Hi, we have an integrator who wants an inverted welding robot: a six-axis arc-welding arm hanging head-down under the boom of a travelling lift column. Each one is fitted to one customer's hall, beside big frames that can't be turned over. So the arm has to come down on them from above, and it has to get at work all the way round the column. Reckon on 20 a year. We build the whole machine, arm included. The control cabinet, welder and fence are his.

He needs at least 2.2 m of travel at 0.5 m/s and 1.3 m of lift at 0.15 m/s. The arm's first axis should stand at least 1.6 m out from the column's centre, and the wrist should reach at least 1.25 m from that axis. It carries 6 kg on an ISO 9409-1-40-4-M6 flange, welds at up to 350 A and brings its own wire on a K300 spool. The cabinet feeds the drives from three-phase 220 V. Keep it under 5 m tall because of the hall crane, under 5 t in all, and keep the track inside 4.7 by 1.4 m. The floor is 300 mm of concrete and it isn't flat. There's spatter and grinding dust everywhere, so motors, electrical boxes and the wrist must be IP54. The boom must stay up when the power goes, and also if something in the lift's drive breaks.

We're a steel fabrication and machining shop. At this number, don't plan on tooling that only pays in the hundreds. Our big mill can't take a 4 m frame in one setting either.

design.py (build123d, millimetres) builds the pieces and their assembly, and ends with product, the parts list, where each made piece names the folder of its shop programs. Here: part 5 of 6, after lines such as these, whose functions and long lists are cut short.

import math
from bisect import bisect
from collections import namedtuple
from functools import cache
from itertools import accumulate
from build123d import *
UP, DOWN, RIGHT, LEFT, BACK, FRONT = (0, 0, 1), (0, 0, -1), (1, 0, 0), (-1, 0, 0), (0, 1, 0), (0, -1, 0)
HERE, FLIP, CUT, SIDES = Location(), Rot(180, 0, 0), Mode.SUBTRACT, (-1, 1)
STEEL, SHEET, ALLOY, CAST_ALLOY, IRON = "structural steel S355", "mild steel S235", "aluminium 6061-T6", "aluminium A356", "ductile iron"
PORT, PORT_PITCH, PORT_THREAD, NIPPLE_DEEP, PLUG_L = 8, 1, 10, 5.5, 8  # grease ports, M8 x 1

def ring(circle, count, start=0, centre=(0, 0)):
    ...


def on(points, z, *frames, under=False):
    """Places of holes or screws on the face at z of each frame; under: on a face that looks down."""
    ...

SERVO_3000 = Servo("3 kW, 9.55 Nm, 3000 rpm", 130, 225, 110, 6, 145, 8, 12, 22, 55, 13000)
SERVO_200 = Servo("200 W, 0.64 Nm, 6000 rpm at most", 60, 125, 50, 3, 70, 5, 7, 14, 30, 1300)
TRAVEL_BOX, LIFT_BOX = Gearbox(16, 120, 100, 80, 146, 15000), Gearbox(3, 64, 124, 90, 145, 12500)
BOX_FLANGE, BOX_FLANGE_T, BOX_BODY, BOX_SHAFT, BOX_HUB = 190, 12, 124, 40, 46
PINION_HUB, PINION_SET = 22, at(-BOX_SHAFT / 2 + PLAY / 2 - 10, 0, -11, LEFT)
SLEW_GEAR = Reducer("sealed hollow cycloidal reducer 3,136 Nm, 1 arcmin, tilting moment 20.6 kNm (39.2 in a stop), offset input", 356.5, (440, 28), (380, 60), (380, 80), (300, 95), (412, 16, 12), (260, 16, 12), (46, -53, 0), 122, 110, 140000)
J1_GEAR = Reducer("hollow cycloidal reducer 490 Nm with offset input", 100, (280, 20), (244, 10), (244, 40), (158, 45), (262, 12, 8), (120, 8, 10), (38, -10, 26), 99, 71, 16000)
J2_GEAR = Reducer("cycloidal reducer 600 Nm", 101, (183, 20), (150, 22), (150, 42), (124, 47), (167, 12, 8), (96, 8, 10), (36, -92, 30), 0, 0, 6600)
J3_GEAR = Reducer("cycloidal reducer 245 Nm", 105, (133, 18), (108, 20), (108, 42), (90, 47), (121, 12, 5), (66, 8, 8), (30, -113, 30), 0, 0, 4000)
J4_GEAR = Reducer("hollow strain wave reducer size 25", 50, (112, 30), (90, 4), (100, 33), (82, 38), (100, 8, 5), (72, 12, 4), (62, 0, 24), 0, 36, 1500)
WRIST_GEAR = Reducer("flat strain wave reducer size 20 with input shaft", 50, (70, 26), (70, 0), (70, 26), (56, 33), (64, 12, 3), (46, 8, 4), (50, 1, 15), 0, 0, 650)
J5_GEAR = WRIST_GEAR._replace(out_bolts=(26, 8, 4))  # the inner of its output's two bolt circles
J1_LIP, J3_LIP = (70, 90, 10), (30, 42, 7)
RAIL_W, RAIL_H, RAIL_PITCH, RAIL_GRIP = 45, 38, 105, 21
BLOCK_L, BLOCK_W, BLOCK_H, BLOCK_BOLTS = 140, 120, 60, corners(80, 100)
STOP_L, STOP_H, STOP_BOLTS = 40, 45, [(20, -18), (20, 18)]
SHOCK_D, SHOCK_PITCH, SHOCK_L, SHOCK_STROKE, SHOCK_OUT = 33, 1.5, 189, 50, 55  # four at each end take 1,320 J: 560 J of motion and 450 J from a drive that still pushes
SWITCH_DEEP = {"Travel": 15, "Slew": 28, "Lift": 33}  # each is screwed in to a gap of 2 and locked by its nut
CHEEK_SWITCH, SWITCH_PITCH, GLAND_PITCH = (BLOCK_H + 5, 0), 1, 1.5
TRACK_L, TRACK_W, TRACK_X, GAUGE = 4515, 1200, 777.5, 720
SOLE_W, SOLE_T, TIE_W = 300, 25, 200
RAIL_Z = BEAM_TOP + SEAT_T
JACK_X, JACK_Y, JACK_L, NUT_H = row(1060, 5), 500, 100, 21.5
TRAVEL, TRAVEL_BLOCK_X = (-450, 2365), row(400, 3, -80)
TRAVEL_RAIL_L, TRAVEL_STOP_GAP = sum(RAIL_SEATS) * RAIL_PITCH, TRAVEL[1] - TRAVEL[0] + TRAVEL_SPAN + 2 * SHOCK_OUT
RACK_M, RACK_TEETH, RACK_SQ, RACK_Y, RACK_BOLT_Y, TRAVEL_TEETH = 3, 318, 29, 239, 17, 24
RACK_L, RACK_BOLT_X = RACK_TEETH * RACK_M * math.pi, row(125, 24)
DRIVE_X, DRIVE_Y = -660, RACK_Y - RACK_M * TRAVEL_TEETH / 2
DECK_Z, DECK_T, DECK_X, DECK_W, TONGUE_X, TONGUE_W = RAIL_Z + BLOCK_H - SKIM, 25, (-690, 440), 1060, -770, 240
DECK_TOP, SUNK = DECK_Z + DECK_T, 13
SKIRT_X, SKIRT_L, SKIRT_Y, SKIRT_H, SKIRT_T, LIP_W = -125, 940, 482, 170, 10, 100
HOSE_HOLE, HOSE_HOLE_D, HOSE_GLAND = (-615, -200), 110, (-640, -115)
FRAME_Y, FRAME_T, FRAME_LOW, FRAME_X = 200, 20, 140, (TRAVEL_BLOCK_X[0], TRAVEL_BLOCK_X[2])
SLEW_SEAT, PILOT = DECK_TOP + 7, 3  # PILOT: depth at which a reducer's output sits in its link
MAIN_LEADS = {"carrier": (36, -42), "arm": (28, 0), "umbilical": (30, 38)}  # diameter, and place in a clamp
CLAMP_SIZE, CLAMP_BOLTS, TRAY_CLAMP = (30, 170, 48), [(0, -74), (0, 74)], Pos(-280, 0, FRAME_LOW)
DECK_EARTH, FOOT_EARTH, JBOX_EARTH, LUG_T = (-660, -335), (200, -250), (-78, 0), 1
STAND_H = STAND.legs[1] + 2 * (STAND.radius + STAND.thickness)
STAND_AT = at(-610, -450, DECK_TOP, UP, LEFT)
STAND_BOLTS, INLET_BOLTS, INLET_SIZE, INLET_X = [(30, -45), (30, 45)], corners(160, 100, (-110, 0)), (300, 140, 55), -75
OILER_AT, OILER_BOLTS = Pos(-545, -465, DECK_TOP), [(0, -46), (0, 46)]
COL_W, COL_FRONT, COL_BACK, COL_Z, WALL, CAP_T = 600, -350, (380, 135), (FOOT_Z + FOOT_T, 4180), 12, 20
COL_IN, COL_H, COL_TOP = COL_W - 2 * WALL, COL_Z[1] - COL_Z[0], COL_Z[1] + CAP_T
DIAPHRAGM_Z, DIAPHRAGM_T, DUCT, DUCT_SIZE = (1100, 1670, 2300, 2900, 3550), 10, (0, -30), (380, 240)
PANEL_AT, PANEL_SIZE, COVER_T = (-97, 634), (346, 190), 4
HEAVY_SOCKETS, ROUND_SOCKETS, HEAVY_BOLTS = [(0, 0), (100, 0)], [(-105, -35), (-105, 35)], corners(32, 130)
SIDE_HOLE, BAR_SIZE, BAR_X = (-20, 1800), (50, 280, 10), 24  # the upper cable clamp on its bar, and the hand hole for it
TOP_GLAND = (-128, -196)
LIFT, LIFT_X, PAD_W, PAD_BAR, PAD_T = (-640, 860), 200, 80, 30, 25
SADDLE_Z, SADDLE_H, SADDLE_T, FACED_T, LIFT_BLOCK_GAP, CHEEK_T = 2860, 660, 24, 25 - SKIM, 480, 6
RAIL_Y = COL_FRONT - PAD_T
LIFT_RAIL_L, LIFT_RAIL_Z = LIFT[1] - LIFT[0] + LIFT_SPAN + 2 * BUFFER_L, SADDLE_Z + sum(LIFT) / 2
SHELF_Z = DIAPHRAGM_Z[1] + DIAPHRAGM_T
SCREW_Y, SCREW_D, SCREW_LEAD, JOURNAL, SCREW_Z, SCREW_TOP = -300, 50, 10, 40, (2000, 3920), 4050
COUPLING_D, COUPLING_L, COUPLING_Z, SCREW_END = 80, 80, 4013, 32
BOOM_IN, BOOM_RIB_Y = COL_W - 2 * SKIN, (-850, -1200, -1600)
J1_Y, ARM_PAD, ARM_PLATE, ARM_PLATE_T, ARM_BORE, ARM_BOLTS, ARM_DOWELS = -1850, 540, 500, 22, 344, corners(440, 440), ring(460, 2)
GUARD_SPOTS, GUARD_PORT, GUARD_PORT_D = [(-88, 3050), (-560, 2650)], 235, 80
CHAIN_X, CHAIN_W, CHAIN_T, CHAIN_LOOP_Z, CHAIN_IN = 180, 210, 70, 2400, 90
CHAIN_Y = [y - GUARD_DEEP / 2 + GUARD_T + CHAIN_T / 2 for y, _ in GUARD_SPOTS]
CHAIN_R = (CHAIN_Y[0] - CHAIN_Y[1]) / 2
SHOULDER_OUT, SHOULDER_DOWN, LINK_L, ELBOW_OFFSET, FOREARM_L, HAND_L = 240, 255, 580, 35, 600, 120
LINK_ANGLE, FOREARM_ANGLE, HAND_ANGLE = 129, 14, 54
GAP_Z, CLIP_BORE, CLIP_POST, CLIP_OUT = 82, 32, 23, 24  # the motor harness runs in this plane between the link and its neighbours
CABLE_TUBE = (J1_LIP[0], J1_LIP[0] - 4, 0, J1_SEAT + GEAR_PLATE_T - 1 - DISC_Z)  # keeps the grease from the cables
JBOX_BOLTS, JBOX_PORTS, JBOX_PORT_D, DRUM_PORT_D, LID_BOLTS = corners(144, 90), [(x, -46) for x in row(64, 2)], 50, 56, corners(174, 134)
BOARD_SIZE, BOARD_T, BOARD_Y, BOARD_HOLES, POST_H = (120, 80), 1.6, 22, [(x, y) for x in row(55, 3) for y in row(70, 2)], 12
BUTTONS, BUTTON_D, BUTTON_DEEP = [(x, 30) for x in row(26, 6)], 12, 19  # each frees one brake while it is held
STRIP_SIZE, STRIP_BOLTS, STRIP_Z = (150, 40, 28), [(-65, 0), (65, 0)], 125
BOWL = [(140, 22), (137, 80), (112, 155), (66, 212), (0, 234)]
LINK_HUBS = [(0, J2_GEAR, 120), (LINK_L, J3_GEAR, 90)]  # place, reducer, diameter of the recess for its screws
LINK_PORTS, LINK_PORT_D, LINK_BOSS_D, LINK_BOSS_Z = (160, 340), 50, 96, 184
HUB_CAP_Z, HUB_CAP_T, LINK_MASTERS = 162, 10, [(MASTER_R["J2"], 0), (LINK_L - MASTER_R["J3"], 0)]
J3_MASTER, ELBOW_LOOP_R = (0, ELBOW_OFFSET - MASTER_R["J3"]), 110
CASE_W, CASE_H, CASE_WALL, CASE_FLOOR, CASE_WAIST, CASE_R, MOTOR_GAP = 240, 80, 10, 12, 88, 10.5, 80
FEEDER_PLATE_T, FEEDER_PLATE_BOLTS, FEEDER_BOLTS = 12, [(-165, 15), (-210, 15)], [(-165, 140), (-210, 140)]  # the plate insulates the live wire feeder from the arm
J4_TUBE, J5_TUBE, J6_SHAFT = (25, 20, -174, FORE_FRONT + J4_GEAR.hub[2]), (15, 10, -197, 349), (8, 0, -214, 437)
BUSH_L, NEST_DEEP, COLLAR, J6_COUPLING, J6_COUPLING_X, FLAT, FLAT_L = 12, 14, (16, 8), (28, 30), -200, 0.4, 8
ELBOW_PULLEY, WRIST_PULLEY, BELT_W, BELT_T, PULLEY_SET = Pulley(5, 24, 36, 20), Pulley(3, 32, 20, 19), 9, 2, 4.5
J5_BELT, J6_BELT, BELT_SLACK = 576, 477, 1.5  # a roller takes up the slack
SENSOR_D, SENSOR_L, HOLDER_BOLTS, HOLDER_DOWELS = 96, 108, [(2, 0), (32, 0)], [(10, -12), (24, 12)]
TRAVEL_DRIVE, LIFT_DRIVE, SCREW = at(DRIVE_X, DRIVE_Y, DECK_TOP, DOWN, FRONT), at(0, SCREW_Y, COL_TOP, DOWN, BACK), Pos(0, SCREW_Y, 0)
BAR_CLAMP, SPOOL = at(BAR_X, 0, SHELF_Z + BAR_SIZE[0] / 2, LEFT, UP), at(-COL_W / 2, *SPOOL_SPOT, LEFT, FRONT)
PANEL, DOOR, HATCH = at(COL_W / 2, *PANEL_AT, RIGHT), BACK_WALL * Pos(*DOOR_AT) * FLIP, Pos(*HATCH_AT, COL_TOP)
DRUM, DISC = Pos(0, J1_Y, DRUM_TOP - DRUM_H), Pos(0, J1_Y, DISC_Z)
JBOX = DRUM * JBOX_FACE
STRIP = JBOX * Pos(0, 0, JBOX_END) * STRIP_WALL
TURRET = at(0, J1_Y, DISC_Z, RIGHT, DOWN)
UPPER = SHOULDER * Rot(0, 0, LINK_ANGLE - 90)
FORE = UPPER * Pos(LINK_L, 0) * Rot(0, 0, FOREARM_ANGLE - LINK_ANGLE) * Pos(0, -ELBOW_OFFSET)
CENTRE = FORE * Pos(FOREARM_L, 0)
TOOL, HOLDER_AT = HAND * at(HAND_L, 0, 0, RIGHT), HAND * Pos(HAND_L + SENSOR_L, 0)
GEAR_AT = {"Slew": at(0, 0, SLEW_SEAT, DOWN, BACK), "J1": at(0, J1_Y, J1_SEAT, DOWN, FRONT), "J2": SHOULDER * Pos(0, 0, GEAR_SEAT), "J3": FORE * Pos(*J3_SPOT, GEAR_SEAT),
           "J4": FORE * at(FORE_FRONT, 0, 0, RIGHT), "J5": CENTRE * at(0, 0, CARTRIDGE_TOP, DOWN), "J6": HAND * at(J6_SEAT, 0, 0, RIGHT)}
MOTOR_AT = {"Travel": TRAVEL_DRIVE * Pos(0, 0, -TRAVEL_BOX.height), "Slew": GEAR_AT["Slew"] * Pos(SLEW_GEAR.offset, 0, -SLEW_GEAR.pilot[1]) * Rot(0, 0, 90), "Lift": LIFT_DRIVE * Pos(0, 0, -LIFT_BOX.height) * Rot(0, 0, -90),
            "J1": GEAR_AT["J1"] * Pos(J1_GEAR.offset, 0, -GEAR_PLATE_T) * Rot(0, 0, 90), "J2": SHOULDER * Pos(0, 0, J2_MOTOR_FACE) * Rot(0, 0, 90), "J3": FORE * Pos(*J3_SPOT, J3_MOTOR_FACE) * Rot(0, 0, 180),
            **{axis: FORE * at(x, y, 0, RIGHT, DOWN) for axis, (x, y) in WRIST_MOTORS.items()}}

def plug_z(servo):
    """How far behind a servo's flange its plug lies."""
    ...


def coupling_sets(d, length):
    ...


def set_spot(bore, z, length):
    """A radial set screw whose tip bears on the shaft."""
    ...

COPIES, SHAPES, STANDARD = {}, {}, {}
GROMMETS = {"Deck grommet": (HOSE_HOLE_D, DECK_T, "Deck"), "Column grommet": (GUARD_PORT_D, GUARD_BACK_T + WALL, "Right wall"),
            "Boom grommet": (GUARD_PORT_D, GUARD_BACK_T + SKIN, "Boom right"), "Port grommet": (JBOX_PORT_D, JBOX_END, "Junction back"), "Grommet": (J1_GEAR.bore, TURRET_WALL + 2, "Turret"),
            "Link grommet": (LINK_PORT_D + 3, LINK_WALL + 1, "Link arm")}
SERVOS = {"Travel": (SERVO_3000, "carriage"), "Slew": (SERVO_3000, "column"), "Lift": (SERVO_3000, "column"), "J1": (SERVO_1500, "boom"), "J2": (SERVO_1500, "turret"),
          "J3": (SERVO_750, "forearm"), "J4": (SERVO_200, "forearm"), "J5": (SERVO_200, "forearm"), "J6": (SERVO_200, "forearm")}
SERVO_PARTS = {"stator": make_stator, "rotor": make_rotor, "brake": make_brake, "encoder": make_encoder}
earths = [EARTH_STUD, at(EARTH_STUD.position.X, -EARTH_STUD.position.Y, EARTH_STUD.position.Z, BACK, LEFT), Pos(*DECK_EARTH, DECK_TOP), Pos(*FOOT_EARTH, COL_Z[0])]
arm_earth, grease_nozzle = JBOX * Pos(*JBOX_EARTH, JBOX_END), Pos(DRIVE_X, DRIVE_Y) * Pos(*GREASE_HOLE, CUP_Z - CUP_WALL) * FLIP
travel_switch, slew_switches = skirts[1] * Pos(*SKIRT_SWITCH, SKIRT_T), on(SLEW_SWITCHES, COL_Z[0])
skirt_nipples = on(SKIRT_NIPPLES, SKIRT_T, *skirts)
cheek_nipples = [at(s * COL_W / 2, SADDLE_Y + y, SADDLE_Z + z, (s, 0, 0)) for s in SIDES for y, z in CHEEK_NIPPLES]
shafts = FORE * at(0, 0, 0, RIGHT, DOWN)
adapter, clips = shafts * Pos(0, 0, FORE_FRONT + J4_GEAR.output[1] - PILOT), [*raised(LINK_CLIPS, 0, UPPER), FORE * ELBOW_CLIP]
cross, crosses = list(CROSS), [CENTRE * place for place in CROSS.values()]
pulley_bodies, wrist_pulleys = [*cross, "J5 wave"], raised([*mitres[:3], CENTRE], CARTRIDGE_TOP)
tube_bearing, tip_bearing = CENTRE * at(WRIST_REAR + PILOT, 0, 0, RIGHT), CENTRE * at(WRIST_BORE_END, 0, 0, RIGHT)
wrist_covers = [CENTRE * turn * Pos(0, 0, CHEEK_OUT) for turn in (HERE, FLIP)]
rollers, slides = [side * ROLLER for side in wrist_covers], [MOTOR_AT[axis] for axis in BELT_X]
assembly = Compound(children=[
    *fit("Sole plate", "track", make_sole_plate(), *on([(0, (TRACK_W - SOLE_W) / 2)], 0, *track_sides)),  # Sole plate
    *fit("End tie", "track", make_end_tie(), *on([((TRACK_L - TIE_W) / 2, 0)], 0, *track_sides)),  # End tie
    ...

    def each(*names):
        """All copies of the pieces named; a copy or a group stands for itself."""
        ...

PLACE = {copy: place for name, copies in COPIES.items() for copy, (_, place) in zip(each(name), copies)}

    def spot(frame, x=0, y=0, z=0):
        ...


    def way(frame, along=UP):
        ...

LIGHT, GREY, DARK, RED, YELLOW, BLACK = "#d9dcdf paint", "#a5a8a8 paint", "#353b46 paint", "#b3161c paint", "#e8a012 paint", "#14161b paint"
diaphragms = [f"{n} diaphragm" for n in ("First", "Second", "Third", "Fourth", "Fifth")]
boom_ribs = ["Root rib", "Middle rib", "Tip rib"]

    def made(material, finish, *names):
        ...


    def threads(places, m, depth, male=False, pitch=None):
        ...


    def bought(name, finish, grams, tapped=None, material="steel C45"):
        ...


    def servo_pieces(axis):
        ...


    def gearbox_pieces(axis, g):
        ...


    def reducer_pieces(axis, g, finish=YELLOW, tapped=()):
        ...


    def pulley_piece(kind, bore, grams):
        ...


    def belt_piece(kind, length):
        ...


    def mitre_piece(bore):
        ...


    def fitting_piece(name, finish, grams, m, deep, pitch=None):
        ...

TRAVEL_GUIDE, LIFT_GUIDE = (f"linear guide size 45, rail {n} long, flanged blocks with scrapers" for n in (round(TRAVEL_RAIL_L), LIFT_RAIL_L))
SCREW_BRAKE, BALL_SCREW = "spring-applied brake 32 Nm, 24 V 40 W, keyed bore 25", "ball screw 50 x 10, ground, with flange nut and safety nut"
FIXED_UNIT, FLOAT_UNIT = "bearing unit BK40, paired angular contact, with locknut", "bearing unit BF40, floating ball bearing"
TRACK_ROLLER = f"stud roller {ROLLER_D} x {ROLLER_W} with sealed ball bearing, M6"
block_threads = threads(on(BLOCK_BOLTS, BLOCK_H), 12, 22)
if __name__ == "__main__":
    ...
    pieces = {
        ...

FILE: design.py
        **made(STEEL, LIGHT, "Inlet stand"), **made(SHEET, LIGHT, "Service door", "Hand cover", "Wire cover"), **made(SHEET, DARK, "Top hatch"), **made(SHEET, RED, "Connector panel", "Cable tray"),
        **made(SHEET, GREY, "Guard mount", "Guard front", "Guard rear", "Guard rim", "Chain plate"), **made("phenolic laminate", "#4a2f1c plastic", "Feeder plate"),
        **made(SHEET, YELLOW, "Junction back", "Junction sleeve", "Junction frame", "Junction lid", "Belt case lid", "Motor slide"),
        **made(IRON, DARK, "Base drum"), **made(IRON, YELLOW, "Turret"),
        **made(CAST_ALLOY, YELLOW, "Link arm", "Forearm", "Wrist housing"),
        **made(ALLOY, YELLOW, "Turret disc", "Belt case", "Wrist adapter", "Swing housing"), **made(ALLOY, "aluminium", "Gear plate", "Cartridge", "Tension arm", "Torch holder"),
        **made("PA12", YELLOW, "Motor cap", "Link cap", "Wrist cover"),
        **made("steel C45", "steel", "Cable tube", "J4 tube", "J5 tube", "J6 shaft", "Cross shaft"), **made("stainless steel 303", "steel", "Tool flange", "Gear cap"),
        **made("FR4", "green", "Brake board"), **made("brass C360", "brass", "Bush spacer"),
        **STANDARD,
        **{name: piece for axis in SERVOS for name, piece in servo_pieces(axis).items()},
        **gearbox_pieces("Travel", TRAVEL_BOX), **gearbox_pieces("Lift", LIFT_BOX),
        **reducer_pieces("Slew", SLEW_GEAR, BLACK, threads(on(ring(SERVO_3000.circle, 4, 45, (SLEW_GEAR.offset, 0)), -SLEW_GEAR.pilot[1], under=True), 8, 20)),
        **reducer_pieces("J1", J1_GEAR), **reducer_pieces("J2", J2_GEAR), **reducer_pieces("J3", J3_GEAR),
        **reducer_pieces("J4", J4_GEAR), **reducer_pieces("J5", J5_GEAR), **reducer_pieces("J6", WRIST_GEAR),
        "Travel rail": bought(TRAVEL_GUIDE, "steel", 10.4 * TRAVEL_RAIL_L), "Travel block": bought(TRAVEL_GUIDE, "steel", 2790, block_threads),
        "Lift rail": bought(LIFT_GUIDE, "steel", 10.4 * LIFT_RAIL_L), "Lift block": bought(LIFT_GUIDE, "steel", 2790, block_threads),
        "Screw brake": bought(SCREW_BRAKE, "zinc steel", 3300), "Screw brake hub": bought(SCREW_BRAKE, "steel", 350),
        "Rack": bought("rack m3, 29 x 29 x 2997, hardened and ground", "blackened steel", 17400, threads(on([(x, RACK_BOLT_Y) for x in RACK_BOLT_X], RACK_SQ), 8, 20)),
        "Travel pinion": bought("spur gear m3, 24 teeth, hardened and ground, keyed bore 40", "blackened steel", 980, threads([PINION_SET], 8, 10)),
        "Ball screw": bought(BALL_SCREW, "steel", 30000), "Ball nut": bought(BALL_SCREW, "steel", 3000),
        "Fixed support": bought(FIXED_UNIT, "blackened steel", 5400), "Fixed support ring": bought(FIXED_UNIT, "steel", 1300),
        "Floating support": bought(FLOAT_UNIT, "blackened steel", 2900), "Floating support ring": bought(FLOAT_UNIT, "steel", 400),
        "Lift coupling": bought("flexible shaft coupling 80 x 80, keyed bores 32 and 40", "aluminium", 850, [t for p, d in zip(coupling_sets(COUPLING_D, COUPLING_L), (SCREW_END, BOX_SHAFT)) for t in threads([p], 8, (COUPLING_D - d) / 2)], ALLOY),
        "J6 coupling": bought("flexible shaft coupling 28 x 30, bores 8 and 14", "aluminium", 40, [t for p, deep in zip(coupling_sets(*J6_COUPLING), (10, 7)) for t in threads([p], 4, deep)], ALLOY),
        "Travel buffer": bought("hydraulic shock absorber M33 x 1.5, stroke 50, 330 J, with lock nut", "blackened steel", 540, threads([HERE], SHOCK_D, STOP_L + SHOCK_OUT - SHOCK_STROKE, True, SHOCK_PITCH)),
        "Lift buffer": bought("polyurethane buffer 30 x 35 with M8 stud", "black rubber", 45, threads([HERE], 8, 14, True), "TPU"),
        "Diamond pin": bought("diamond dowel pin 12 x 40, hardened and ground, shank p6", "steel", 28),
        "Gear pin": bought("diamond dowel pin 8 x 20, hardened and ground, shank p6, head 7.96 x 10", "steel", 6),
        "Turret diamond pin": bought("diamond dowel pin 8 x 26, hardened and ground, shank p6, head 7.96 x 10", "steel", 9),
        "Flange dowel": bought("diamond dowel pin 6 x 12, hardened and ground, shank p6, head 5.96 x 6", "steel", 2),
        "Torch diamond pin": bought("diamond dowel pin 4 x 14, hardened and ground, shank p6, head 3.96 x 6", "steel", 1),
        "Cable clamp": bought("split cable clamp for 36, 28 and 30", "black plastic", 170, material="PA6"),
        "Feeder washer": bought("large washer DIN 9021, 6.4 x 18 x 1.6", "zinc steel", 3),
        "Harness clip": bought("cushioned P-clip 32 with spacer", "black plastic", 12, material="PA6"),
        "Spool case": bought("insulated case with braked hub for a K300 spool, with 15 kg of welding wire", "black plastic", 18000, material="PA6"),
        **{name: bought(f"rubber-coated end cap {d} x {HUB_CAP_T}", YELLOW, 0.7 * d, material="rubber NBR") for name, (_, _, d) in zip(("Shoulder cap", "Elbow cap"), LINK_HUBS)},
        "Grease nipple": fitting_piece("grease nipple DIN 71412 A, M8 x 1", "zinc steel", 4, PORT, NIPPLE_DEEP, PORT_PITCH),
        "Grease plug": fitting_piece("taper plug DIN 906, M8 x 1", "zinc steel", 3, PORT, PLUG_L, PORT_PITCH),
        "Bulkhead nipple": fitting_piece("bulkhead grease nipple M8 x 1 with push-in fitting for 4 mm tube", "brass", 9, PORT, 18, PORT_PITCH),
        "Brake gland": fitting_piece("cable gland M16 x 1.5", "black plastic", 12, 16, 10, GLAND_PITCH),
        "Release button": fitting_piece("sealed push button M12 x 1, 24 V 2 A, with lock nut", "black plastic", 10, BUTTON_D, BUTTON_DEEP, SWITCH_PITCH),
        **{f"{axis} switch": fitting_piece("inductive proximity switch M12 x 1, 24 V, 4 mm range, with lock nut", "chrome", 35, 12, deep, SWITCH_PITCH) for axis, deep in SWITCH_DEEP.items()},
        "Hose gland": fitting_piece("conduit fitting for a 48 mm hose, with M25 x 1.5 reducer", "black plastic", 90, 25, 15, GLAND_PITCH),
        "Top gland": fitting_piece("cable gland M20 x 1.5", "black plastic", 25, 20, 12, GLAND_PITCH),
        "Round socket": fitting_piece("round panel socket M20, keyed, with screw cap", "chrome", 60, 20, 14, GLAND_PITCH),
        "Socket nut": bought("gland locknut M20 x 1.5", "chrome", 10, threads([FLIP], 20, 5, pitch=GLAND_PITCH), "brass C360"),
        "Grease vent": fitting_piece("sealed expansion cup for a grease chamber, M10", DARK, 70, 10, 10),
        "Grease nozzle": fitting_piece("grease nozzle M6 with push-in fitting for 6 mm tube", "brass", 15, 6, 22),
        "Heavy socket": bought("heavy-duty bulkhead socket size 24B with terminal block and hinged cover", "aluminium", 240, material="aluminium A380"),
        "Inlet box": bought("die-cast terminal box 300 x 140 x 55 with keyed sockets and glands", DARK, 2400, threads(on(INLET_BOLTS, 0, under=True), 6, 12), "aluminium A380"),
        "Lubricator": bought("automatic grease pump, battery driven, 250 ml", "white plastic", 900, material="PA6"),
        "Terminal strip": bought("plug-in terminal strip, nine keyed hybrid modules, 30 A", "grey plastic", 260, threads(on(STRIP_BOLTS, 0, under=True), 4, 10), "PA6"),
        **{name: bought(f"cable grommet for a {d} hole in a {wall} wall", "black rubber", SHAPES[name].volume / 800, material="rubber CR") for name, (d, wall, _) in GROMMETS.items()},
        **{name: bought("radial shaft seal DIN 3760, {} x {} x {}".format(*size), "black rubber", size[0] / 2, material="rubber NBR") for name, size in (("J1 shaft seal", J1_LIP), ("J3 shaft seal", J3_LIP))},

        "Earth lug": bought("ring terminal M10", "copper", 3, material="copper"), "Arm earth lug": bought("ring terminal M5", "copper", 1, material="copper"),
        "Levelling wedge": bought("machine levelling wedge 105 x 55 x 35, self-locking, 35 kN", LIGHT, 1300, material="cast iron"),
        "Wire inlet": bought("insulating bulkhead coupling for wire conduit, M20 x 1.5", "black plastic", 20, threads([HERE], 20, 14, True, GLAND_PITCH), "PA6"),
        "Board post": bought("hexagon spacer M3 x 12, male and female", "brass", 3, threads([HERE], 3, 5, True) + threads([Pos(0, 0, POST_H)], 3, 8), "brass C360"),
        "Upper bellows": bought("pleated way cover, spatter-proof fabric, 130 to 1,700 long", "#1b1c20 fabric", 3200, material="fabric"),
        "Lower bellows": bought("pleated way cover, spatter-proof fabric, 130 to 1,750 long", "#1b1c20 fabric", 3300, material="fabric"),
        "Cable sleeve": bought("spatter-proof fabric sleeve 210 x 70 over an energy chain, with end brackets", "#22252b fabric", 7500, material="fabric"),
        **{f"Nested bearing {part}": bought("ball bearing 6702, 15 x 21 x 4, shielded", "steel", 2) for part in ("outer", "inner")},
        "Inner bush": bought("oil-filled sintered bronze bush 8 x 10 x 12", "bronze", 2, material="sintered bronze"),
        "Thrust bush": bought("oil-filled sintered bronze flanged bush 8 x 10 x 13", "bronze", 3, material="sintered bronze"),
        "Shaft collar": bought("shaft collar DIN 705 A8", "steel", 9, threads([set_spot(COLLAR[0], COLLAR[1] / 2, 0)], 4, 4)),
        "Roller stud": bought(TRACK_ROLLER, "steel", 9, threads([HERE], 6, 13, True)), "Tension roller": bought(TRACK_ROLLER, "steel", 45),
        "Motor pulley": pulley_piece(ELBOW_PULLEY, SERVO_200.shaft, 48), "J4 pulley": pulley_piece(ELBOW_PULLEY, J4_TUBE[0], 30),
        "J5 pulley": pulley_piece(ELBOW_PULLEY, J5_TUBE[0], 46), "Wrist pulley": pulley_piece(WRIST_PULLEY, 8, 28),
        "Elbow belt": belt_piece(ELBOW_PULLEY, 2 * MOTOR_GAP + ELBOW_PULLEY.teeth * ELBOW_PULLEY.pitch), "J5 belt": belt_piece(WRIST_PULLEY, J5_BELT), "J6 belt": belt_piece(WRIST_PULLEY, J6_BELT),
        "Mitre gear": mitre_piece(8), "Tube mitre gear": mitre_piece(J5_TUBE[0]),
        "Wire feeder": bought("compact four-roll wire feeder 24 V with gas valve", BLACK, 2800, threads(on(FEEDER_BOLTS, 0), 6, 14), "aluminium A380"),
        "Collision sensor": bought("torch collision sensor 24 V, insulated, for ISO 9409-1-40", "#26364a paint", 1100, threads(on(HOLDER_BOLTS, SENSOR_L), 6, 16), ALLOY),
        "Torch": bought("MIG robot torch 350 A, 35 degree neck", "chrome", 850, material="copper"),
    }
    pieces["Sole plate"]["threads"] = threads(on([(x, JACK_Y - (TRACK_W - SOLE_W) / 2) for x in JACK_X], SOLE_T), 24, SOLE_T)

    # ---- Joins; welds are MAG fillets, and screws go in with medium thread locker, those of rack, gearboxes and reducers as class 12.9
    def join(kind, first, *others):
        return [[a, b, kind] for a in each(first) for b in each(*others)]

    def paired(kind, first, second):
        """The copies of the second piece, shared out evenly among those of the first."""
        a, b = each(first), each(second)
        return [[a[k * len(a) // len(b)], copy, kind] for k, copy in enumerate(b)]

    walls = ["Left wall", "Right wall", "Front wall", "Back wall"]
    joins = [
        *paired("rests", "Sole plate", "Levelling wedge"), *join("weld", "Sole plate", "End tie"), *paired("weld", "Lower flange", "Beam web"), *join("weld", "Beam web", "Cross rib"),
        *join("weld", "Front flange", "Beam web-1", "Long rail seat-1", "Short rail seat-1"), *join("weld", "Rack flange", "Beam web-2", "Travel cam", "Long rail seat-2", "Short rail seat-2"),
        *join("weld", "Deck", "Skirt", "Frame web", "End beam", "Well wall", "Pinion guard", *each("Striker")[:4]), *join("weld", "Pinion guard", "Pinion pan"),
        *join("weld", "Frame web", "End beam", "Well wall", "Well floor"), *join("weld", "Well wall", "Well floor"), *paired("weld", "Skirt", "Skirt lip"), *paired("weld", "Skirt", "Gusset"),
        *join("weld", "Column foot", *walls), *join("weld", "Top plate", *walls),
        *join("weld", "Left wall", *walls[2:], *diaphragms, "Lifting tube-1"), *join("weld", "Right wall", *walls[2:], *diaphragms, "Lifting tube-1"),
        *join("weld", "Front wall", "Channel side", "Rail pad", "Bellows shelf", "Lift cam"), *join("weld", "Channel back", "Channel side", "Upper screw pad", "Lower screw pad", *diaphragms[1:]),
        *join("weld", "Second diaphragm", "Cable bar"),
        *join("weld", "Saddle", "Saddle cheek", *each("Striker")[4:]), *join("weld", "Root plate", "Boom left", "Boom right", "Boom top", "Boom belly"), *join("weld", "Boom belly", "Arm pad"),
        *[j for side in ("Boom left", "Boom right") for j in join("weld", side, "Boom top", "Boom belly", "Boom tip", *boom_ribs, "Lifting tube-2", "Lifting tube-3")],
        *[j for part in ("Guard front", "Guard rear") for j in paired("weld", "Guard mount", part) + paired("weld", "Guard rim", part)],
        *join("weld", "Guard front-2", "Chain plate"), *join("weld", "Junction sleeve", "Junction back", "Junction frame"),
        *[j for k, holder in enumerate(("Saddle", "Arm pad", "Base drum"), 1) for j in join("press", holder, f"Root dowel-{k}", f"Diamond pin-{k}")],
        *[j for k, holder in enumerate(("Well floor", "J1 reducer output", "J2 reducer output", "J3 reducer output"), 1) for j in join("press", holder, f"Gear pin-{k}")],
        *join("press", "Collision sensor", "Torch pin-1"), *join("press", "Torch holder", "Torch diamond pin", "Torch pin-2"), *join("press", "Link arm", "Shoulder cap", "Elbow cap"),
        *join("press", "Turret disc", "Turret dowel", "Turret diamond pin"), *join("press", "Tool flange", "Flange dowel"),
        # Dowels and inner rings are drawn to nominal size without their m6 and k5 fits, and the BK40's locknut without its thread
        *join("press", "Ball screw", "Fixed support ring", "Floating support ring"),
        *join("press", "J4 tube", "J4 reducer input"), *join("press", "J5 tube", "Tube bearing inner", "Nested bearing inner"),
        *join("press", "J6 shaft", "Tip bearing inner"),
        *paired("press", "Cartridge", "Cross bearing outer"), *paired("press", "Cross shaft", "Cross bearing inner"),
        *join("press", "Cartridge-3", "Trunnion bearing inner"), *join("press", "Swing housing", "Trunnion bearing outer"),
        *[j for name, (_, _, holder) in GROMMETS.items() for j in join("press", holder, name)],  # their lips also catch behind the wall
        *join("press", "Gear plate", "J1 shaft seal"), *join("press", "Forearm", "J3 shaft seal"),
        *join("glue", "Turret disc", "Cable tube"), *join("glue", "J4 tube", "Rear bearing inner"), *join("glue", "J5 tube", "Inner bush", "Thrust bush"),  # anaerobic retaining compound; a long needle lays it for the middle bush
        *join("clamp", "Torch holder", "Torch"),
    ]

    def hinge(name, parent, child, frame, span=None):
        return {"name": name, "type": "hinge", "on": parent, "moves": child, "at": spot(frame), "axis": way(frame), **({"range": span} if span else {})}

    def spindle(name, parent, frame):
        return hinge(name, parent, name, frame)

    def geared(follows, drive, ratio, first, second, **more):
        return {"follows": follows, "drive": drive, "ratio": ratio, "between": each(first, second), **more}

    def belted(follows, drive, first, second, belt):
        return {"follows": follows, "drive": drive, "between": each(first, second), "belt": belt}

    lean_back, shut, bent = LINK_ANGLE - 90, LINK_ANGLE - FOREARM_ANGLE - 90, HAND_ANGLE - FOREARM_ANGLE
    joints = [
        {"name": "Travel", "type": "slide", "on": "track", "moves": "carriage", "at": [0, -GAUGE / 2, RAIL_Z + RAIL_H], "axis": RIGHT, "range": TRAVEL},
        hinge("Slew", "carriage", "column", Pos(0, 0, SLEW_SEAT), [-185, 185]),
        {"name": "Lift", "type": "slide", "on": "column", "moves": "boom", "at": [LIFT_X, RAIL_Y - RAIL_H, SADDLE_Z], "axis": UP, "range": LIFT},
        hinge("J1", "boom", "turret", GEAR_AT["J1"], [-165, 165]),
        hinge("J2", "turret", "link", GEAR_AT["J2"], [-135 - lean_back, 75 - lean_back]),
        hinge("J3", "link", "forearm", GEAR_AT["J3"], [shut - 83, shut + 170]),
        hinge("J4", "forearm", "wrist", GEAR_AT["J4"], [-180, 180]),
        hinge("J5", "wrist", "hand", CENTRE, [-130 - bent, 130 - bent]),
        hinge("J6", "hand", "tool", GEAR_AT["J6"], [-360, 360]),  # with the torch cable on, the controller keeps J4 and J6 together within 180 each way
        spindle("Travel shaft", "carriage", TRAVEL_DRIVE), spindle("Lift shaft", "column", LIFT_DRIVE),
        # The J6 rotor and the J5 tube count their turns from the wrist, and the J6 idler from the hand, whose gears they drive
        *[spindle(f"{axis} rotor", "wrist" if axis == "J6" else carrier, MOTOR_AT[axis]) for axis, (_, carrier) in SERVOS.items()],
        spindle("J4 wave", "forearm", GEAR_AT["J4"]), spindle("J5 wave", "wrist", wrist_pulleys[3]), spindle("J6 wave", "hand", GEAR_AT["J6"]),
        spindle("J5 tube", "wrist", tube_bearing), spindle("J5 cross", "wrist", wrist_pulleys[0]), spindle("J6 cross", "wrist", wrist_pulleys[1]), spindle("J6 idler", "hand", wrist_pulleys[2]),
        spindle("J5 roller", "wrist", rollers[0]), spindle("J6 roller", "wrist", rollers[1]),
    ]
    couples = [
        geared("Travel shaft", "Travel", -360 / (math.pi * RACK_M * TRAVEL_TEETH), "Travel pinion", "Rack-1"),
        geared("Slew rotor", "Slew", SLEW_GEAR.ratio, "Slew reducer input", "Slew reducer output", unit=True),
        geared("Lift shaft", "Lift", 360 / SCREW_LEAD, "Ball screw", "Ball nut", unit=True),
        *[geared(f"{axis} rotor", f"{axis} shaft", g.ratio, f"{axis} gearbox input", f"{axis} gearbox output", unit=True) for axis, g in (("Travel", TRAVEL_BOX), ("Lift", LIFT_BOX))],
        geared("J1 rotor", "J1", -J1_GEAR.ratio, "J1 reducer input", "J1 reducer output", unit=True),
        geared("J2 rotor", "J2", J2_GEAR.ratio, "J2 reducer input", "J2 reducer output", unit=True),
        geared("J3 rotor", "J3", -J3_GEAR.ratio, "J3 reducer input", "J3 reducer output", unit=True),
        *[geared(f"{axis} wave", axis, -g.ratio, f"{axis} reducer input", f"{axis} reducer output", unit=True) for axis, g in (("J4", J4_GEAR), ("J5", WRIST_GEAR), ("J6", WRIST_GEAR))],
        belted("J4 rotor", "J4 wave", "Motor pulley-1", "J4 pulley", "Elbow belt-1"),
        belted("J5 cross", "J5 wave", "Wrist pulley-1", "Wrist pulley-4", "J5 belt-1"),
        geared("J5 tube", "J5 cross", 1, "Tube mitre gear", "Mitre gear-1"),
        belted("J5 rotor", "J5 tube", "Motor pulley-2", "J5 pulley", "Elbow belt-2"),
        geared("J6 idler", "J6 wave", -1, "Mitre gear-3", "Mitre gear-5"),
        belted("J6 cross", "J6 idler", "Wrist pulley-2", "Wrist pulley-3", "J6 belt-1"),
        geared("J6 rotor", "J6 cross", 1, "Mitre gear-4", "Mitre gear-2"),
        *[{**belted(f"{axis} roller", f"{axis} cross", f"Tension roller-{k}", f"Wrist pulley-{k}", f"{axis} belt-1"), "crossed": True} for k, axis in ((1, "J5"), (2, "J6"))],
    ]

    # Rated and peak: motor torque x ratio x efficiency, or the gear's own rating where that is lower
    ratings = {"Travel": (3800, 9000, 650), "Slew": (2100, 3800, 40), "Lift": (15000, 30000, 166), "J1": (490, 1225, 175), "J2": (575, 1500, 175),
               "J3": (200, 600, 185), "J4": (24, 72, 330), "J5": (17, 39, 360), "J6": (17, 39, 600)}
    carried_round = {"J5": {"with": "J4"}, "J6": {"with": "J4"}}  # the J6 motor also turns with J5
    drives = [{"joint": axis, "by": each(f"{axis} stator", f"{axis} rotor"), "rated": rated, "peak": peak, "speed": speed, "brake": True, **carried_round.get(axis, {})} for axis, (rated, peak, speed) in ratings.items()]

    # ---- Order of assembly
    def put(name, side=None, travel=100):
        return {"put": each(*name) if isinstance(name, list) else each(name), **({"from": side, "travel": travel} if side else {})}

    def led(name, *path):
        return {**put(name), "path": path}

    def driven(*names, travel=70):
        """Screws and fittings go in along their own axes, one step for each direction."""
        steps = []
        for name in names:
            sides = {}
            for copy in each(name):
                sides.setdefault(tuple(way(PLACE[copy])), []).append(copy)
            steps += [put(copies, side, travel) for side, copies in sides.items()]
        return steps

    def by_door(name):
        """Screws inside the column are handed in through the service door."""
        return [led(copy, (0, 0, 900 - PLACE[copy].position.Z), (-PLACE[copy].position.X, 0, -10), (0, 700, 0)) for copy in each(name)]

    def by_hand_hole(*copies):
        return [led(copy, (-80, 0, 0), (0, 0, SIDE_HOLE[1] - BAR_CLAMP.position.Z), (-COL_W / 2, 0, 0)) for copy in copies]

    def group(name, *steps):
        return {"group": name, "steps": steps}

    def unit(name):
        return [name, f"{name} input", f"{name} output"]

    def rings(name, k=1):
        return [f"{name} outer-{k}", f"{name} inner-{k}"]

    def motor(axis):
        return [f"{axis} {part}" for part in SERVO_PARTS]

    def motor_on(axis):
        return [put(motor(axis), way(MOTOR_AT[axis], DOWN), 70), *driven(f"{axis} motor screw", travel=240)]

    def reducer_on(axis, pin):
        """The pin is pressed on the bench, with the output's back on the anvil."""
        out = way(GEAR_AT[axis])
        return [group(f"{axis} gear", put(unit(f"{axis} reducer")), *driven(pin), put(f"{axis} seal", way(GEAR_AT[axis], DOWN), 130)), put(f"@{axis} gear", out, 160), *driven(f"{axis} case screw")]

    def stops_on(axis, k):
        return [group(f"{axis} stop {k}", put(f"{axis} stop-{k}"), *driven(f"{axis} buffer-{2 * k - 1}", f"{axis} buffer-{2 * k}")), put(f"@{axis} stop {k}", way(PLACE[f"{axis} stop-{k}"]))]

    def belt_on(name):
        return {"put": each(name), "in_place": "wound"}  # an endless belt, slipped over its pulleys while slack

    def tensioner_on(k):
        side = wrist_covers[k - 1]
        return [group(f"tensioner {k}", put(f"Tension arm-{k}"), put([f"Roller stud-{k}", f"Tension roller-{k}"], way(side))), put(f"@tensioner {k}", way(side, BACK)), *driven(f"Tension screw-{k}")]

    def cartridge_in(k):
        """A nest backs the first bearing's rings and stops the shaft's end; a sleeve presses the second bearing by both rings at once."""
        out, inward = way(crosses[k - 1]), way(crosses[k - 1], DOWN)
        return [group(f"cartridge {k}", put(f"Cartridge-{k}"), put(rings("Cross bearing", 2 * k - 1), inward), *[put(rings("Trunnion bearing"), inward)] * (k == 3),
                      put(f"Cross shaft-{k}", out), put(rings("Cross bearing", 2 * k), out), put(f"Mitre gear-{k}", inward), *driven(f"Mitre screw-{k}")), put(f"@cartridge {k}", out)]

    fore, aft, tool_way, tool_back = way(shafts), way(shafts, DOWN), way(TOOL), way(TOOL, DOWN)
    order = [
        put("Sole plate"), put("End tie", UP), *driven("Jack stud", "Levelling nut", "Levelling wedge", travel=120),
        group("track frame", put("Lower flange"), put("Beam web", UP), put("Cross rib", UP, 200), put(["Front flange", "Rack flange"], UP), *[put(copy, UP) for copy in each("Long rail seat", "Short rail seat", "Travel cam")]),
        put("@track frame", UP), *driven("Locking nut"), *[led(copy, (0, s * 200, 0), (0, 0, 200)) for name in ("Earth lug", "Earth screw") for s, copy in zip(SIDES, each(name))],
        put("Travel rail", UP), *driven("Travel rail screw"), put("Rack", FRONT), *driven("Rack screw"),
        group("carriage", put("Deck"), put("Frame web", DOWN), put("Well wall", DOWN, 200), put("Well floor", DOWN), put("End beam", DOWN, 200),
              put(["Pinion guard", *each("Striker")[:4]], DOWN, 200), put("Pinion pan", DOWN),
              put("Skirt", DOWN), put("Gusset", DOWN, 200), put("Skirt lip", DOWN), put("Gear pin-1", UP), put("Travel block", DOWN), *driven("Deck screw", "Deck grommet", "Grease nozzle", *each("Bulkhead nipple")[:6]),
              put(unit("Slew reducer"), UP, 160), *driven("Slew output screw"),
              group("tray", put("Cable tray"), *driven("Cable clamp-1", *each("Cable clamp screw")[:2], "Cable clamp nut")), put("@tray", DOWN), *driven("Tray screw")),
        put("@carriage", LEFT, 2000), *[s for k in (1, 2, 3, 4) for s in stops_on("Travel", k)], *driven("Travel stop screw", "Travel switch", "Hose gland", "Earth lug-3", "Earth screw-3"),
        group("travel gear", put(unit("Travel gearbox")), put("Travel pinion", DOWN), *driven("Pinion set screw")),
        put("@travel gear", UP, 160), *driven("Travel gearbox screw"), *motor_on("Travel"),
        group("column", put("Front wall"), put("Channel side", BACK), put("Channel back", BACK), put(["Upper screw pad", "Lower screw pad"], FRONT, 200),
              put(diaphragms, BACK, 200), put("Cable bar", UP), put("Left wall", LEFT), put("Right wall", RIGHT),
              put("Lifting tube-1", RIGHT, 700), put("Back wall", BACK), put("Column foot", DOWN), put("Top plate", UP), put(["Rail pad", "Bellows shelf"], FRONT), put("Lift cam", FRONT)),
        put("@column", UP, 400), *by_door("Foot screw"), *by_door("Slew switch"), *by_door("Earth lug-4"), *by_door("Earth screw-4"), *by_hand_hole("Cable clamp-2", *each("Cable clamp screw")[2:]),
        put("Lubricator", UP), *driven("Lubricator screw"), group("inlet", put("Inlet stand"), put("Inlet box", UP), *driven("Inlet box screw")), put("@inlet", LEFT, 320), *driven("Stand screw"),
        led(motor("Slew"), (0, 0, 120), (0, 500, 0)), *by_door("Slew motor screw"),
        put("Lift rail", FRONT), *driven("Lift rail screw"),
        *[led(copy, (0, 0, LIFT_RAIL_Z - (LIFT_RAIL_L + BLOCK_L) / 2 - 10 - PLACE[copy].position.Z), (0, -200, 0)) for copy in ("Lift block-3", "Lift block-4", "Lift block-1", "Lift block-2")],
        *[s for k in (1, 2, 3, 4) for s in stops_on("Lift", k)], *driven("Lift stop screw"),
        group("lift screw", put(["Ball screw", "Ball nut"]), put("Nut bracket", UP, 1400), *driven("Ball nut screw"), put(["Fixed support", "Fixed support ring"], UP, 160),
              put(["Floating support", "Floating support ring"], DOWN), put("Lift coupling", UP),
              group("screw brake", put("Brake bracket"), put(["Screw brake", "Screw brake hub"], DOWN), *driven("Screw brake screw", travel=90)), put("@screw brake", DOWN)),
        put("@lift screw", FRONT, 300), *driven("Support screw", "Brake bracket screw", "Brake gland", travel=160), put(unit("Lift gearbox"), UP), *driven("Lift gearbox screw", "Lift coupling screw", "Top gland"), *motor_on("Lift"),
        group("saddle", put("Saddle"), put(["Saddle cheek", *each("Striker")[4:]], BACK)), put("@saddle", FRONT, 150), *driven("Saddle screw", "Root dowel-1", "Diamond pin-1", "Lift switch", *each("Bulkhead nipple")[6:]),
        group("boom", put("Boom left"), put("Boom belly", RIGHT), put(boom_ribs, RIGHT, 600), put("Boom right", RIGHT), put(["Lifting tube-2", "Lifting tube-3"], RIGHT, 700),
              put("Boom top", UP), put("Boom tip", FRONT), put("Root plate", BACK), put("Arm pad", DOWN)),
        put("@boom", FRONT), *driven("Root screw", "Root dowel-2", "Diamond pin-2", "Spool case", "Spool case screw"),
        *[s for k in (1, 2) for s in (group(f"guard {k}", put(f"Guard mount-{k}"), put(f"Guard rear-{k}", RIGHT), put(f"Guard rim-{k}", FRONT, 150), put(f"Guard front-{k}", FRONT),
                                            *driven("Chain plate") * (k == 2)), put(f"@guard {k}", RIGHT))],
        *driven("Guard screw"), *[led(name, (40, 0, 0), (0, 0, -320)) for name in ("Column grommet", "Boom grommet")],
        # The chain's end brackets hold these nuts captive
        group("chain", put("Cable sleeve"), put("Sleeve nut", BACK, 20)), put("@chain", DOWN, 120), *driven("Sleeve screw"),
        group("arm base", put("Base drum"), group("J1 drive", put("Gear plate"), put("J1 shaft seal", DOWN), put("Motor seal-1", UP), *motor_on("J1"), *driven("Grease vent-3")), put("@J1 drive", DOWN, 300), *driven("Gear plate screw", travel=90),
              *reducer_on("J1", "Gear pin-2"), *driven("Grease nipple-1", "Grease plug-1", "Root dowel-3", "Diamond pin-3"), put("Arm plate", UP), *driven("Drum screw"),
              group("junction box", put("Junction back"), put("Junction sleeve", BACK), put("Junction frame", BACK)), put("@junction box", BACK), *driven("Junction screw", "Port grommet", "Arm earth lug", "Arm earth screw", "Board post", travel=200),
              put("Brake board", BACK, 200), *driven("Board screw", travel=200), led("Terminal strip", (0, 0, 40), (0, 120, 0)), *driven("Terminal strip screw"),
              group("lid", put("Junction lid"), *driven("Release button")), put("@lid", BACK), *driven("Junction lid screw")),
        put("@arm base", DOWN), *driven("Arm screw"),
        group("disc", put("Turret disc"), put(["Turret dowel", "Turret diamond pin"], DOWN), put("Cable tube", UP), put("Tube seal", UP)), put("@disc", DOWN), *driven("J1 output washer", "J1 output screw"), put("Turret", DOWN), *driven("Turret screw", "Grommet", "Boss screw", "Grease nipple-2", travel=40),
        *reducer_on("J2", "Gear pin-3"), put("Motor seal-2", LEFT), *motor_on("J2"), put("Motor cap", LEFT, 220), *driven("Motor cap screw"),
        group("link", put("Link arm"), *driven("Link grommet", "Harness clip-1", "Harness clip-2", "Link clip screw")), put("@link", RIGHT, 200), *driven("J2 output washer", "J2 output screw", travel=100), put("Link cap", RIGHT), *driven("Link cap screw"),
        group("elbow", put("Forearm"), put("J3 shaft seal", RIGHT), *reducer_on("J3", "Gear pin-4"), *motor_on("J3"), *driven("Grease nipple-3", "Harness clip-3", "Elbow clip screw")),
        put("@elbow", LEFT), *driven("J3 output washer", "J3 output screw", "Grease vent-1", "Grease vent-2", "Shoulder cap", "Elbow cap", travel=100),
        group("wrist", put("Wrist housing"),
              group("inner shafts", put("J5 tube"), put("Inner bush-1", aft), put("Bush spacer-1", fore, 560), put("Inner bush-2", fore, 300), put("Bush spacer-2", fore, 300), put("Thrust bush", fore),
                    put(rings("Tube bearing"), fore), put("Tube mitre gear", fore), *driven("Mitre screw-6"),
                    put("J6 shaft", fore, 600), put("Shaft collar", fore), *driven("Collar screw"), put("Mitre gear-4", fore), *driven("Mitre screw-4"), put(rings("Tip bearing"), fore)),
              put("@inner shafts", aft, 160),
              # The tube is pressed home on the bench, with the wave generator's hub on a mandrel through the output's bore
              group("J4 gear", put(unit("J4 reducer")), put("J4 tube", aft), put("Wrist adapter", fore), *driven("J4 output screw")),
              put("@J4 gear", aft, 560), *driven("Adapter screw"), put(rings("Nested bearing"), aft),
              put("Swing housing", fore, 180), group("J5 gear", put("Gear cap"), put(unit("J5 reducer"), LEFT), *driven("J5 case screw")),
              put("@J5 gear", RIGHT), *driven("Gear cap screw", "J5 output screw", travel=110),
              *cartridge_in(1), *cartridge_in(2), *cartridge_in(3), *driven("Cartridge screw", "Wrist pulley"), *driven(*each("Wrist pulley screw")[:3], travel=10), *driven("Wrist pulley screw-4", travel=50),
              belt_on("J5 belt"), belt_on("J6 belt"), *tensioner_on(1), *tensioner_on(2),
              group("J6 gear", put(unit("J6 reducer")), put("Mitre gear-5", tool_back), *driven("Mitre screw-5")),
              put("@J6 gear", tool_way), *driven("J6 case screw"), group("flange", put("Tool flange"), *driven("Flange dowel")), put("@flange", tool_way),
              *driven("J6 output screw", "Wrist cover", "Wrist cover screw", "Grease nipple-4", *each("Grease plug")[1:])),
        put("@wrist", fore, 560), *driven("J4 case screw", travel=25),
        put(rings("Rear bearing"), aft),  # it slides up to the tube's shoulder, and cures before the belts are tensioned
        put("Belt case", aft), *driven("Belt case screw", travel=110),
        put("J4 pulley", aft, 120), put("J5 pulley", aft, 120), put("J6 coupling", aft), *driven("Tube pulley screw"),
        *[s for k, axis in ((1, "J4"), (2, "J5")) for s in (group(f"{axis} drive", put(motor(axis)), put(f"Motor slide-{k}", fore), put(f"Motor pulley-{k}", fore), *driven(f"Motor pulley screw-{k}", f"{axis} motor screw", travel=140)),
                                                            put(f"@{axis} drive", aft), belt_on(f"Elbow belt-{k}"))],
        *driven("Slide screw", travel=240), *motor_on("J6"), *driven("J6 coupling screw"), put("Belt case lid", RIGHT, 30), *driven("Case lid screw", travel=30),
        group("feeder", put("Wire feeder"), put("Feeder plate", RIGHT), *driven(*each("Feeder washer")[2:], "Feeder screw")), put("@feeder", LEFT), *driven(*each("Feeder washer")[:2], "Feeder plate screw"),
        *driven("Collision sensor", "Sensor screw", "Torch pin-1", travel=130),
        group("holder", put("Torch holder"), *driven("Torch diamond pin")), put("@holder", tool_way), *driven("Holder screw", "Torch pin-2", "Torch", "Clamp screw"),
        group("panel", put("Connector panel"), *driven("Heavy socket", "Socket screw", "Round socket", "Socket nut-1", "Socket nut-2")), put("@panel", RIGHT),
        group("wire cover", put("Wire cover"), *driven("Wire inlet", "Socket nut-3")), put("@wire cover", LEFT), *driven("Hand cover", "Boom cover screw"),
        *driven("Service door", "Top hatch", "Cover screw", "Wall screw"), put(["Upper bellows", "Lower bellows"], FRONT, 200), *driven("Bellows screw"),
    ]

    # ---- Electrics. Cabinet and welder reach the inlet box by the cell's floor chain, and the cell is fenced; pendant and stop circuit plug into the cabinet
    # Rail         source                        volts, amps          feeds
    # Motor power  nine servo drives, cabinet    3 x 220 V            one hybrid cable a motor, with its brake and encoder pairs
    # Brakes       a relay in each drive         24 V, 10 A           7.6 A in all: three carrier brakes 1 A each, screw brake 1.7 A, J1 to J6 2.9 A through the brake board
    # Encoders     each servo drive              5 V, 0.2 A each      the board's lithium cell keeps the arm's turn counts
    # Sensors      I/O module, cabinet           24 V, 2 A            four proximity switches, collision sensor, and the panel's covered sockets for accessories on the column
    # Welding      welder                        to 36 V, 350 A       95 mm2 in the umbilical; the return runs from the work to the welder, never through the robot
    # Earth        cabinet, building             -                    a stud of its own on deck, column foot, junction box and each track beam
    # Motor   drive rated / peak   cores      reached by
    # Travel  18 / 54 A            2.5 mm2    hose on the deck
    # Slew    18 / 54 A            2.5 mm2    carrier conduit, and on without a break
    # Lift    18 / 54 A            2.5 mm2    the same, through the top gland
    # J1, J2  9 / 27 A             1.5 mm2    arm harness to the junction box's terminal strip, then through the base and the J1 bore
    # J3      4.4 / 13 A           0.75 mm2   the same, and on through the link arm
    # J4-J6   1.6 / 5 A            0.5 mm2    the same
    # Switches and collision sensor go to safety inputs; the two-channel stop circuit drops drives, brakes and arc.
    def via(body_name, frame, *points):
        return [[body_name, spot(frame, *where), way(frame, tuple(Vector(along).normalized()))] for where, along in points]

    def cable(d, *stretches, finish="black rubber"):
        return {"d": d, "finish": finish, "through": [point for stretch in stretches for point in stretch]}

    def plug(axis):
        size, carrier = SERVOS[axis]
        return via(carrier, MOTOR_AT[axis], ((size.square / 2, 0, -plug_z(size)), LEFT))

    def through_slew(lead):
        """From one of the inlet box's glands, along the tray and up the gearhead's bore. Between the clamps the leads twist over 1.4 m, 130 degrees a metre."""
        lane = MAIN_LEADS[lead][1]
        x, y, close, middle = HOSE_HOLE[0] - 0.56 * lane, HOSE_HOLE[1] + 0.56 * lane, 0.78 * lane, CLAMP_SIZE[2] / 2
        clamped = [((s * CLAMP_SIZE[0] / 2, lane, middle), RIGHT) for s in SIDES]
        return (via("carriage", STAND_AT, ((-10 + 55 * round(lane / 40), -INLET_SIZE[1] / 2 - 14, STAND_H + INLET_SIZE[2] / 2), FRONT))
                + via("carriage", HERE, ((x, y, DECK_TOP + 50), DOWN), ((x, y, DECK_Z - 5), DOWN), ((x + 90, y + 90, FRAME_LOW + middle), (1, 1, 0))) + via("carriage", TRAY_CLAMP, *clamped)
                + via("carriage", HERE, ((-115, close, FRAME_LOW + 20), RIGHT), ((0, close, FRAME_LOW + 135), UP))
                + via("column", HERE, ((0, close, SHELF_Z - 150), UP)) + via("column", BAR_CLAMP, *clamped))

    def from_conduit(x, y):
        """Out of the carrier conduit's end, above the upper clamp."""
        return via("column", conduit_end, ((x, y, 0), UP))

    def back_down(x, y):
        return via("column", conduit_end, ((x / 2, y / 2, 70), (x, y, 0)), ((x, y, 0), DOWN), ((x, y, -700), DOWN))

    def through_sleeve(x, z):
        """Up the column, round the hanging loop and into the boom; x across the sleeve, z across its ports. The chain's end brackets clamp each lead."""
        (y0, z0), (y1, z1), out = *GUARD_SPOTS, COL_W / 2 + CHAIN_X + x
        return (via("column", HERE, ((100 - z, y0 + 20 - z, DIAPHRAGM_Z[2]), UP), ((100 - z, y0, z0 + 40), UP), ((COL_W / 2 - 5, y0, z0 + GUARD_PORT + z), RIGHT), ((out, CHAIN_Y[0], z0 + CHAIN_IN), DOWN),
                    ((out, CHAIN_Y[0], CHAIN_LOOP_Z), DOWN), ((out, sum(CHAIN_Y) / 2, CHAIN_LOOP_Z - CHAIN_R), FRONT))
                + via("boom", HERE, ((out, CHAIN_Y[1], CHAIN_LOOP_Z), UP), ((out, CHAIN_Y[1], z1 + CHAIN_IN), UP), ((COL_W / 2 - 5, y1, z1 + GUARD_PORT + z), LEFT)))

    def along_boom(x):
        return via("boom", HERE, ((x, BOOM_RIB_Y[0], 2930), FRONT), ((x, BOOM_RIB_Y[2], 3050), FRONT), ((x, J1_Y + 140, 3050), FRONT), ((x, J1_Y, 2910), DOWN))

    def to_port(k):
        """From the terminal strip out through the back of the junction box: six cables round the sensor's lead."""
        x, y = [*ring(26, 6), (0, 0)][k]
        return via("boom", STRIP, ((2 * x + JBOX_PORTS[0][0], STRIP_SIZE[1] / 2, 14 + y / 2), BACK)) + via("boom", JBOX * Pos(*JBOX_PORTS[0]), ((x, y + 2, 14), DOWN), ((x, y + 3, -10), (0, 0.15, -1)))

    def through_j1(turn):
        """Down the cable tube, at that angle round the welding umbilical."""
        (x, y), = ring(44, 1, turn)
        return via("boom", DISC, ((x, y, CABLE_TUBE[3] + 12), DOWN)) + via("turret", DISC, ((x, y, -BOWL[-1][1] - 8), DOWN))

    def bundled(k, *stretches):
        """The way of one of the four motor cables, or of the sensor's lead beside them."""
        (across, over), side, before, out = [*ring(16, 4, 45), (12, 0)][k], Vector(RIGHT), Vector(DOWN), []
        for body_name, where, along in (point for stretch in stretches for point in stretch):
            ahead = Vector(along)
            side, before = side - (before + ahead) * (side.dot(ahead) / (1 + before.dot(ahead))), ahead
            out.append([body_name, spot(Pos(Vector(where) + side * across + ahead.cross(side) * over)), along])
        return out

    def to_lug(body_name, lug, m, d):
        return via(body_name, lug, ((0, 2.5 * m + 5 * d, 8 * d), DOWN), ((0, 2 * m, LUG_T + d / 2), FRONT))

    def from_inlet(x):
        return via("carriage", STAND_AT, ((x, -INLET_SIZE[1] / 2, STAND_H + 8), FRONT))

    def from_panel(k, socket=1):
        return via("column", PANEL, ((HEAVY_SOCKETS[socket][0], 20 * k, COVER_T - 14), DOWN))

    def to_torch(side):
        """A free bow beside the forearm leaves slack for the wrist"""
        return via("forearm", FORE, ((60, 112 + side, -110), (1, 0, -0.3)), ((250, 145 + side, -360), (1, 0, -1)), ((490, 110 + side, -430), (1, -0.2, 0.4)))

    def grease_line(body_name, nipple, *points):
        return cable(4, via(body_name, nipple, ((0, 0, -18), DOWN), *points), finish="black plastic")

    def round_elbow(body_name, r, turn, along):
        return via(body_name, UPPER * Pos(LINK_L, 0, GAP_Z) * Rot(0, 0, turn), ((r, 0, 0), along))

    def to_feeder(out):
        """Umbilical and wire conduit pass J2 and J3 in one free loop beside the arm, long enough for both whole ranges"""
        return (via("turret", TURRET, ((400 - out, 0, -110 - out), (1, 0, -1)))
                + via("forearm", FORE, ((60, 20, -390 - 1.4 * out), (-0.3, 1, -0.4)), ((-190, 170, -460 - 1.4 * out), (-1, 0.1, 0.1)), ((-385 - 1.4 * out, 140 - out, -240), UP)))

    # The motor harness hangs in a 740 loop between turret and link, where J2's front end needs 725, and rolls round the J3 reducer in the gap beside the link
    round_j2 = via("turret", TURRET, ((325, 8, 34), (1, 0.2, 0.15)), ((525, 62, 40), RIGHT), ((590, -3, 42), FRONT)) + via("link", TURRET, ((525, -68, 48), LEFT), ((394, -2, 78), (-1, 0, 0.1)))

    through_link = (via("link", clips[0], ((0, 0, 0), LEFT))
                    + via("link", UPPER, ((LINK_PORTS[0], 0, 112), (0.15, -0.35, 1)), ((LINK_PORTS[0] + 62, -14, 152), RIGHT), ((LINK_PORTS[1] - 62, -14, 152), RIGHT), ((LINK_PORTS[1], 0, 112), (0.25, 0.3, -1)))
                    + via("link", clips[1], ((0, 0, 0), RIGHT)))
    round_j3 = round_elbow("link", 230, 98, FRONT) + round_elbow("link", 180, 78, (-1, -0.35, 0)) + round_elbow("forearm", ELBOW_LOOP_R, 98, BACK) + via("forearm", clips[2], ((0, 0, 0), RIGHT))
    over_elbow = via("forearm", FORE, ((32, -92, 24), (0, -0.1, -1)), ((32, -94, -30), DOWN), ((-28, -88, -95), (-1, 0.2, -0.2)), ((-130, -55, -135), (-1, 0.5, -0.5)))
    to_elbow = round_j2 + through_link + round_j3 + over_elbow
    conduit_end = Pos(0, MAIN_LEADS["carrier"][1], SHELF_Z + 80)
    EARTH, hose_end = "#8fae2b rubber", (DRIVE_X, DRIVE_Y - SERVO_3000.square / 2, DECK_TOP + 170)
    hose_hole = Pos(*HOSE_HOLE)
    cables = [
        cable(14, from_inlet(18), via("carriage", hose_hole, ((-27, -27, DECK_TOP + 30), DOWN), ((-27, -27, DECK_Z - 5), DOWN), ((-50, 28, 225), BACK)),
              via("carriage", HERE, ((*HOSE_GLAND, DECK_Z - 5), UP), ((*HOSE_GLAND, DECK_TOP + 30), UP))),
        cable(48, via("carriage", HERE, ((*HOSE_GLAND, DECK_TOP + 30), UP), (hose_end, BACK))),
        cable(14, via("carriage", Pos(*hose_end), ((0, -30, 20), UP), ((0, -55, 100), UP)), plug("Travel")),
        cable(5, from_inlet(72), via("carriage", Pos(0, 0, DECK_TOP + 5), ((DECK_X[0] + 6, -120, 0), BACK), ((TONGUE_X + 6, DRIVE_Y, 0), BACK), ((DRIVE_X, DECK_W / 2 + 8, 0), (1, 0.6, 0)), ((-300, DECK_W / 2 + 20, -75), RIGHT)),
              via("carriage", travel_switch, ((0, 0, 30), DOWN))),
        cable(6, from_inlet(66), to_lug("carriage", earths[2], 10, 6), finish=EARTH),
        # Grease lines to the travel pinion, to each guide block, and to the ball nut and its safety nut
        cable(6, via("carriage", OILER_AT, ((0, 35, 30), BACK)), via("carriage", hose_hole, ((-6, -44, DECK_TOP + 20), DOWN), ((-6, -44, DECK_Z - 10), DOWN), ((-20, 20, 190), (-0.2, 1, -0.4))),
              via("carriage", grease_nozzle, ((0, 220, 22), FRONT), ((0, 22, 36), FRONT), ((0, 0, 16), DOWN)), finish="black plastic"),
        *[grease_line("carriage", nipple, ((0, 0, GAUGE / 2 + 50 - SKIRT_Y - SKIRT_T), DOWN)) for nipple in skirt_nipples],
        *[grease_line("boom", cheek_nipples[k], ((0, 0, LIFT_X + 50 - COL_W / 2), DOWN)) for k in (0, 1, 3, 4)],
        *[grease_line("boom", cheek_nipples[k], ((0, 0, -180), DOWN), ((40, 0, -220), RIGHT), ((98, 0, -220), RIGHT), ((123, 0, -245), DOWN)) for k in (2, 5)],
        # The carrier conduit holds the cables of slew and lift, the screw brake's lead, signals and earth
        cable(MAIN_LEADS["carrier"][0], through_slew("carrier"), from_conduit(0, 0)),
        cable(14, from_conduit(8, 4), back_down(150, 90), plug("Slew")),
        cable(14, from_conduit(-8, 4), via("column", HERE, ((-120, -100, DIAPHRAGM_Z[2]), UP), ((-120, -100, DIAPHRAGM_Z[4]), UP), ((*TOP_GLAND, COL_Z[1] - 200), UP), ((*TOP_GLAND, COL_TOP + 60), UP)), plug("Lift")),
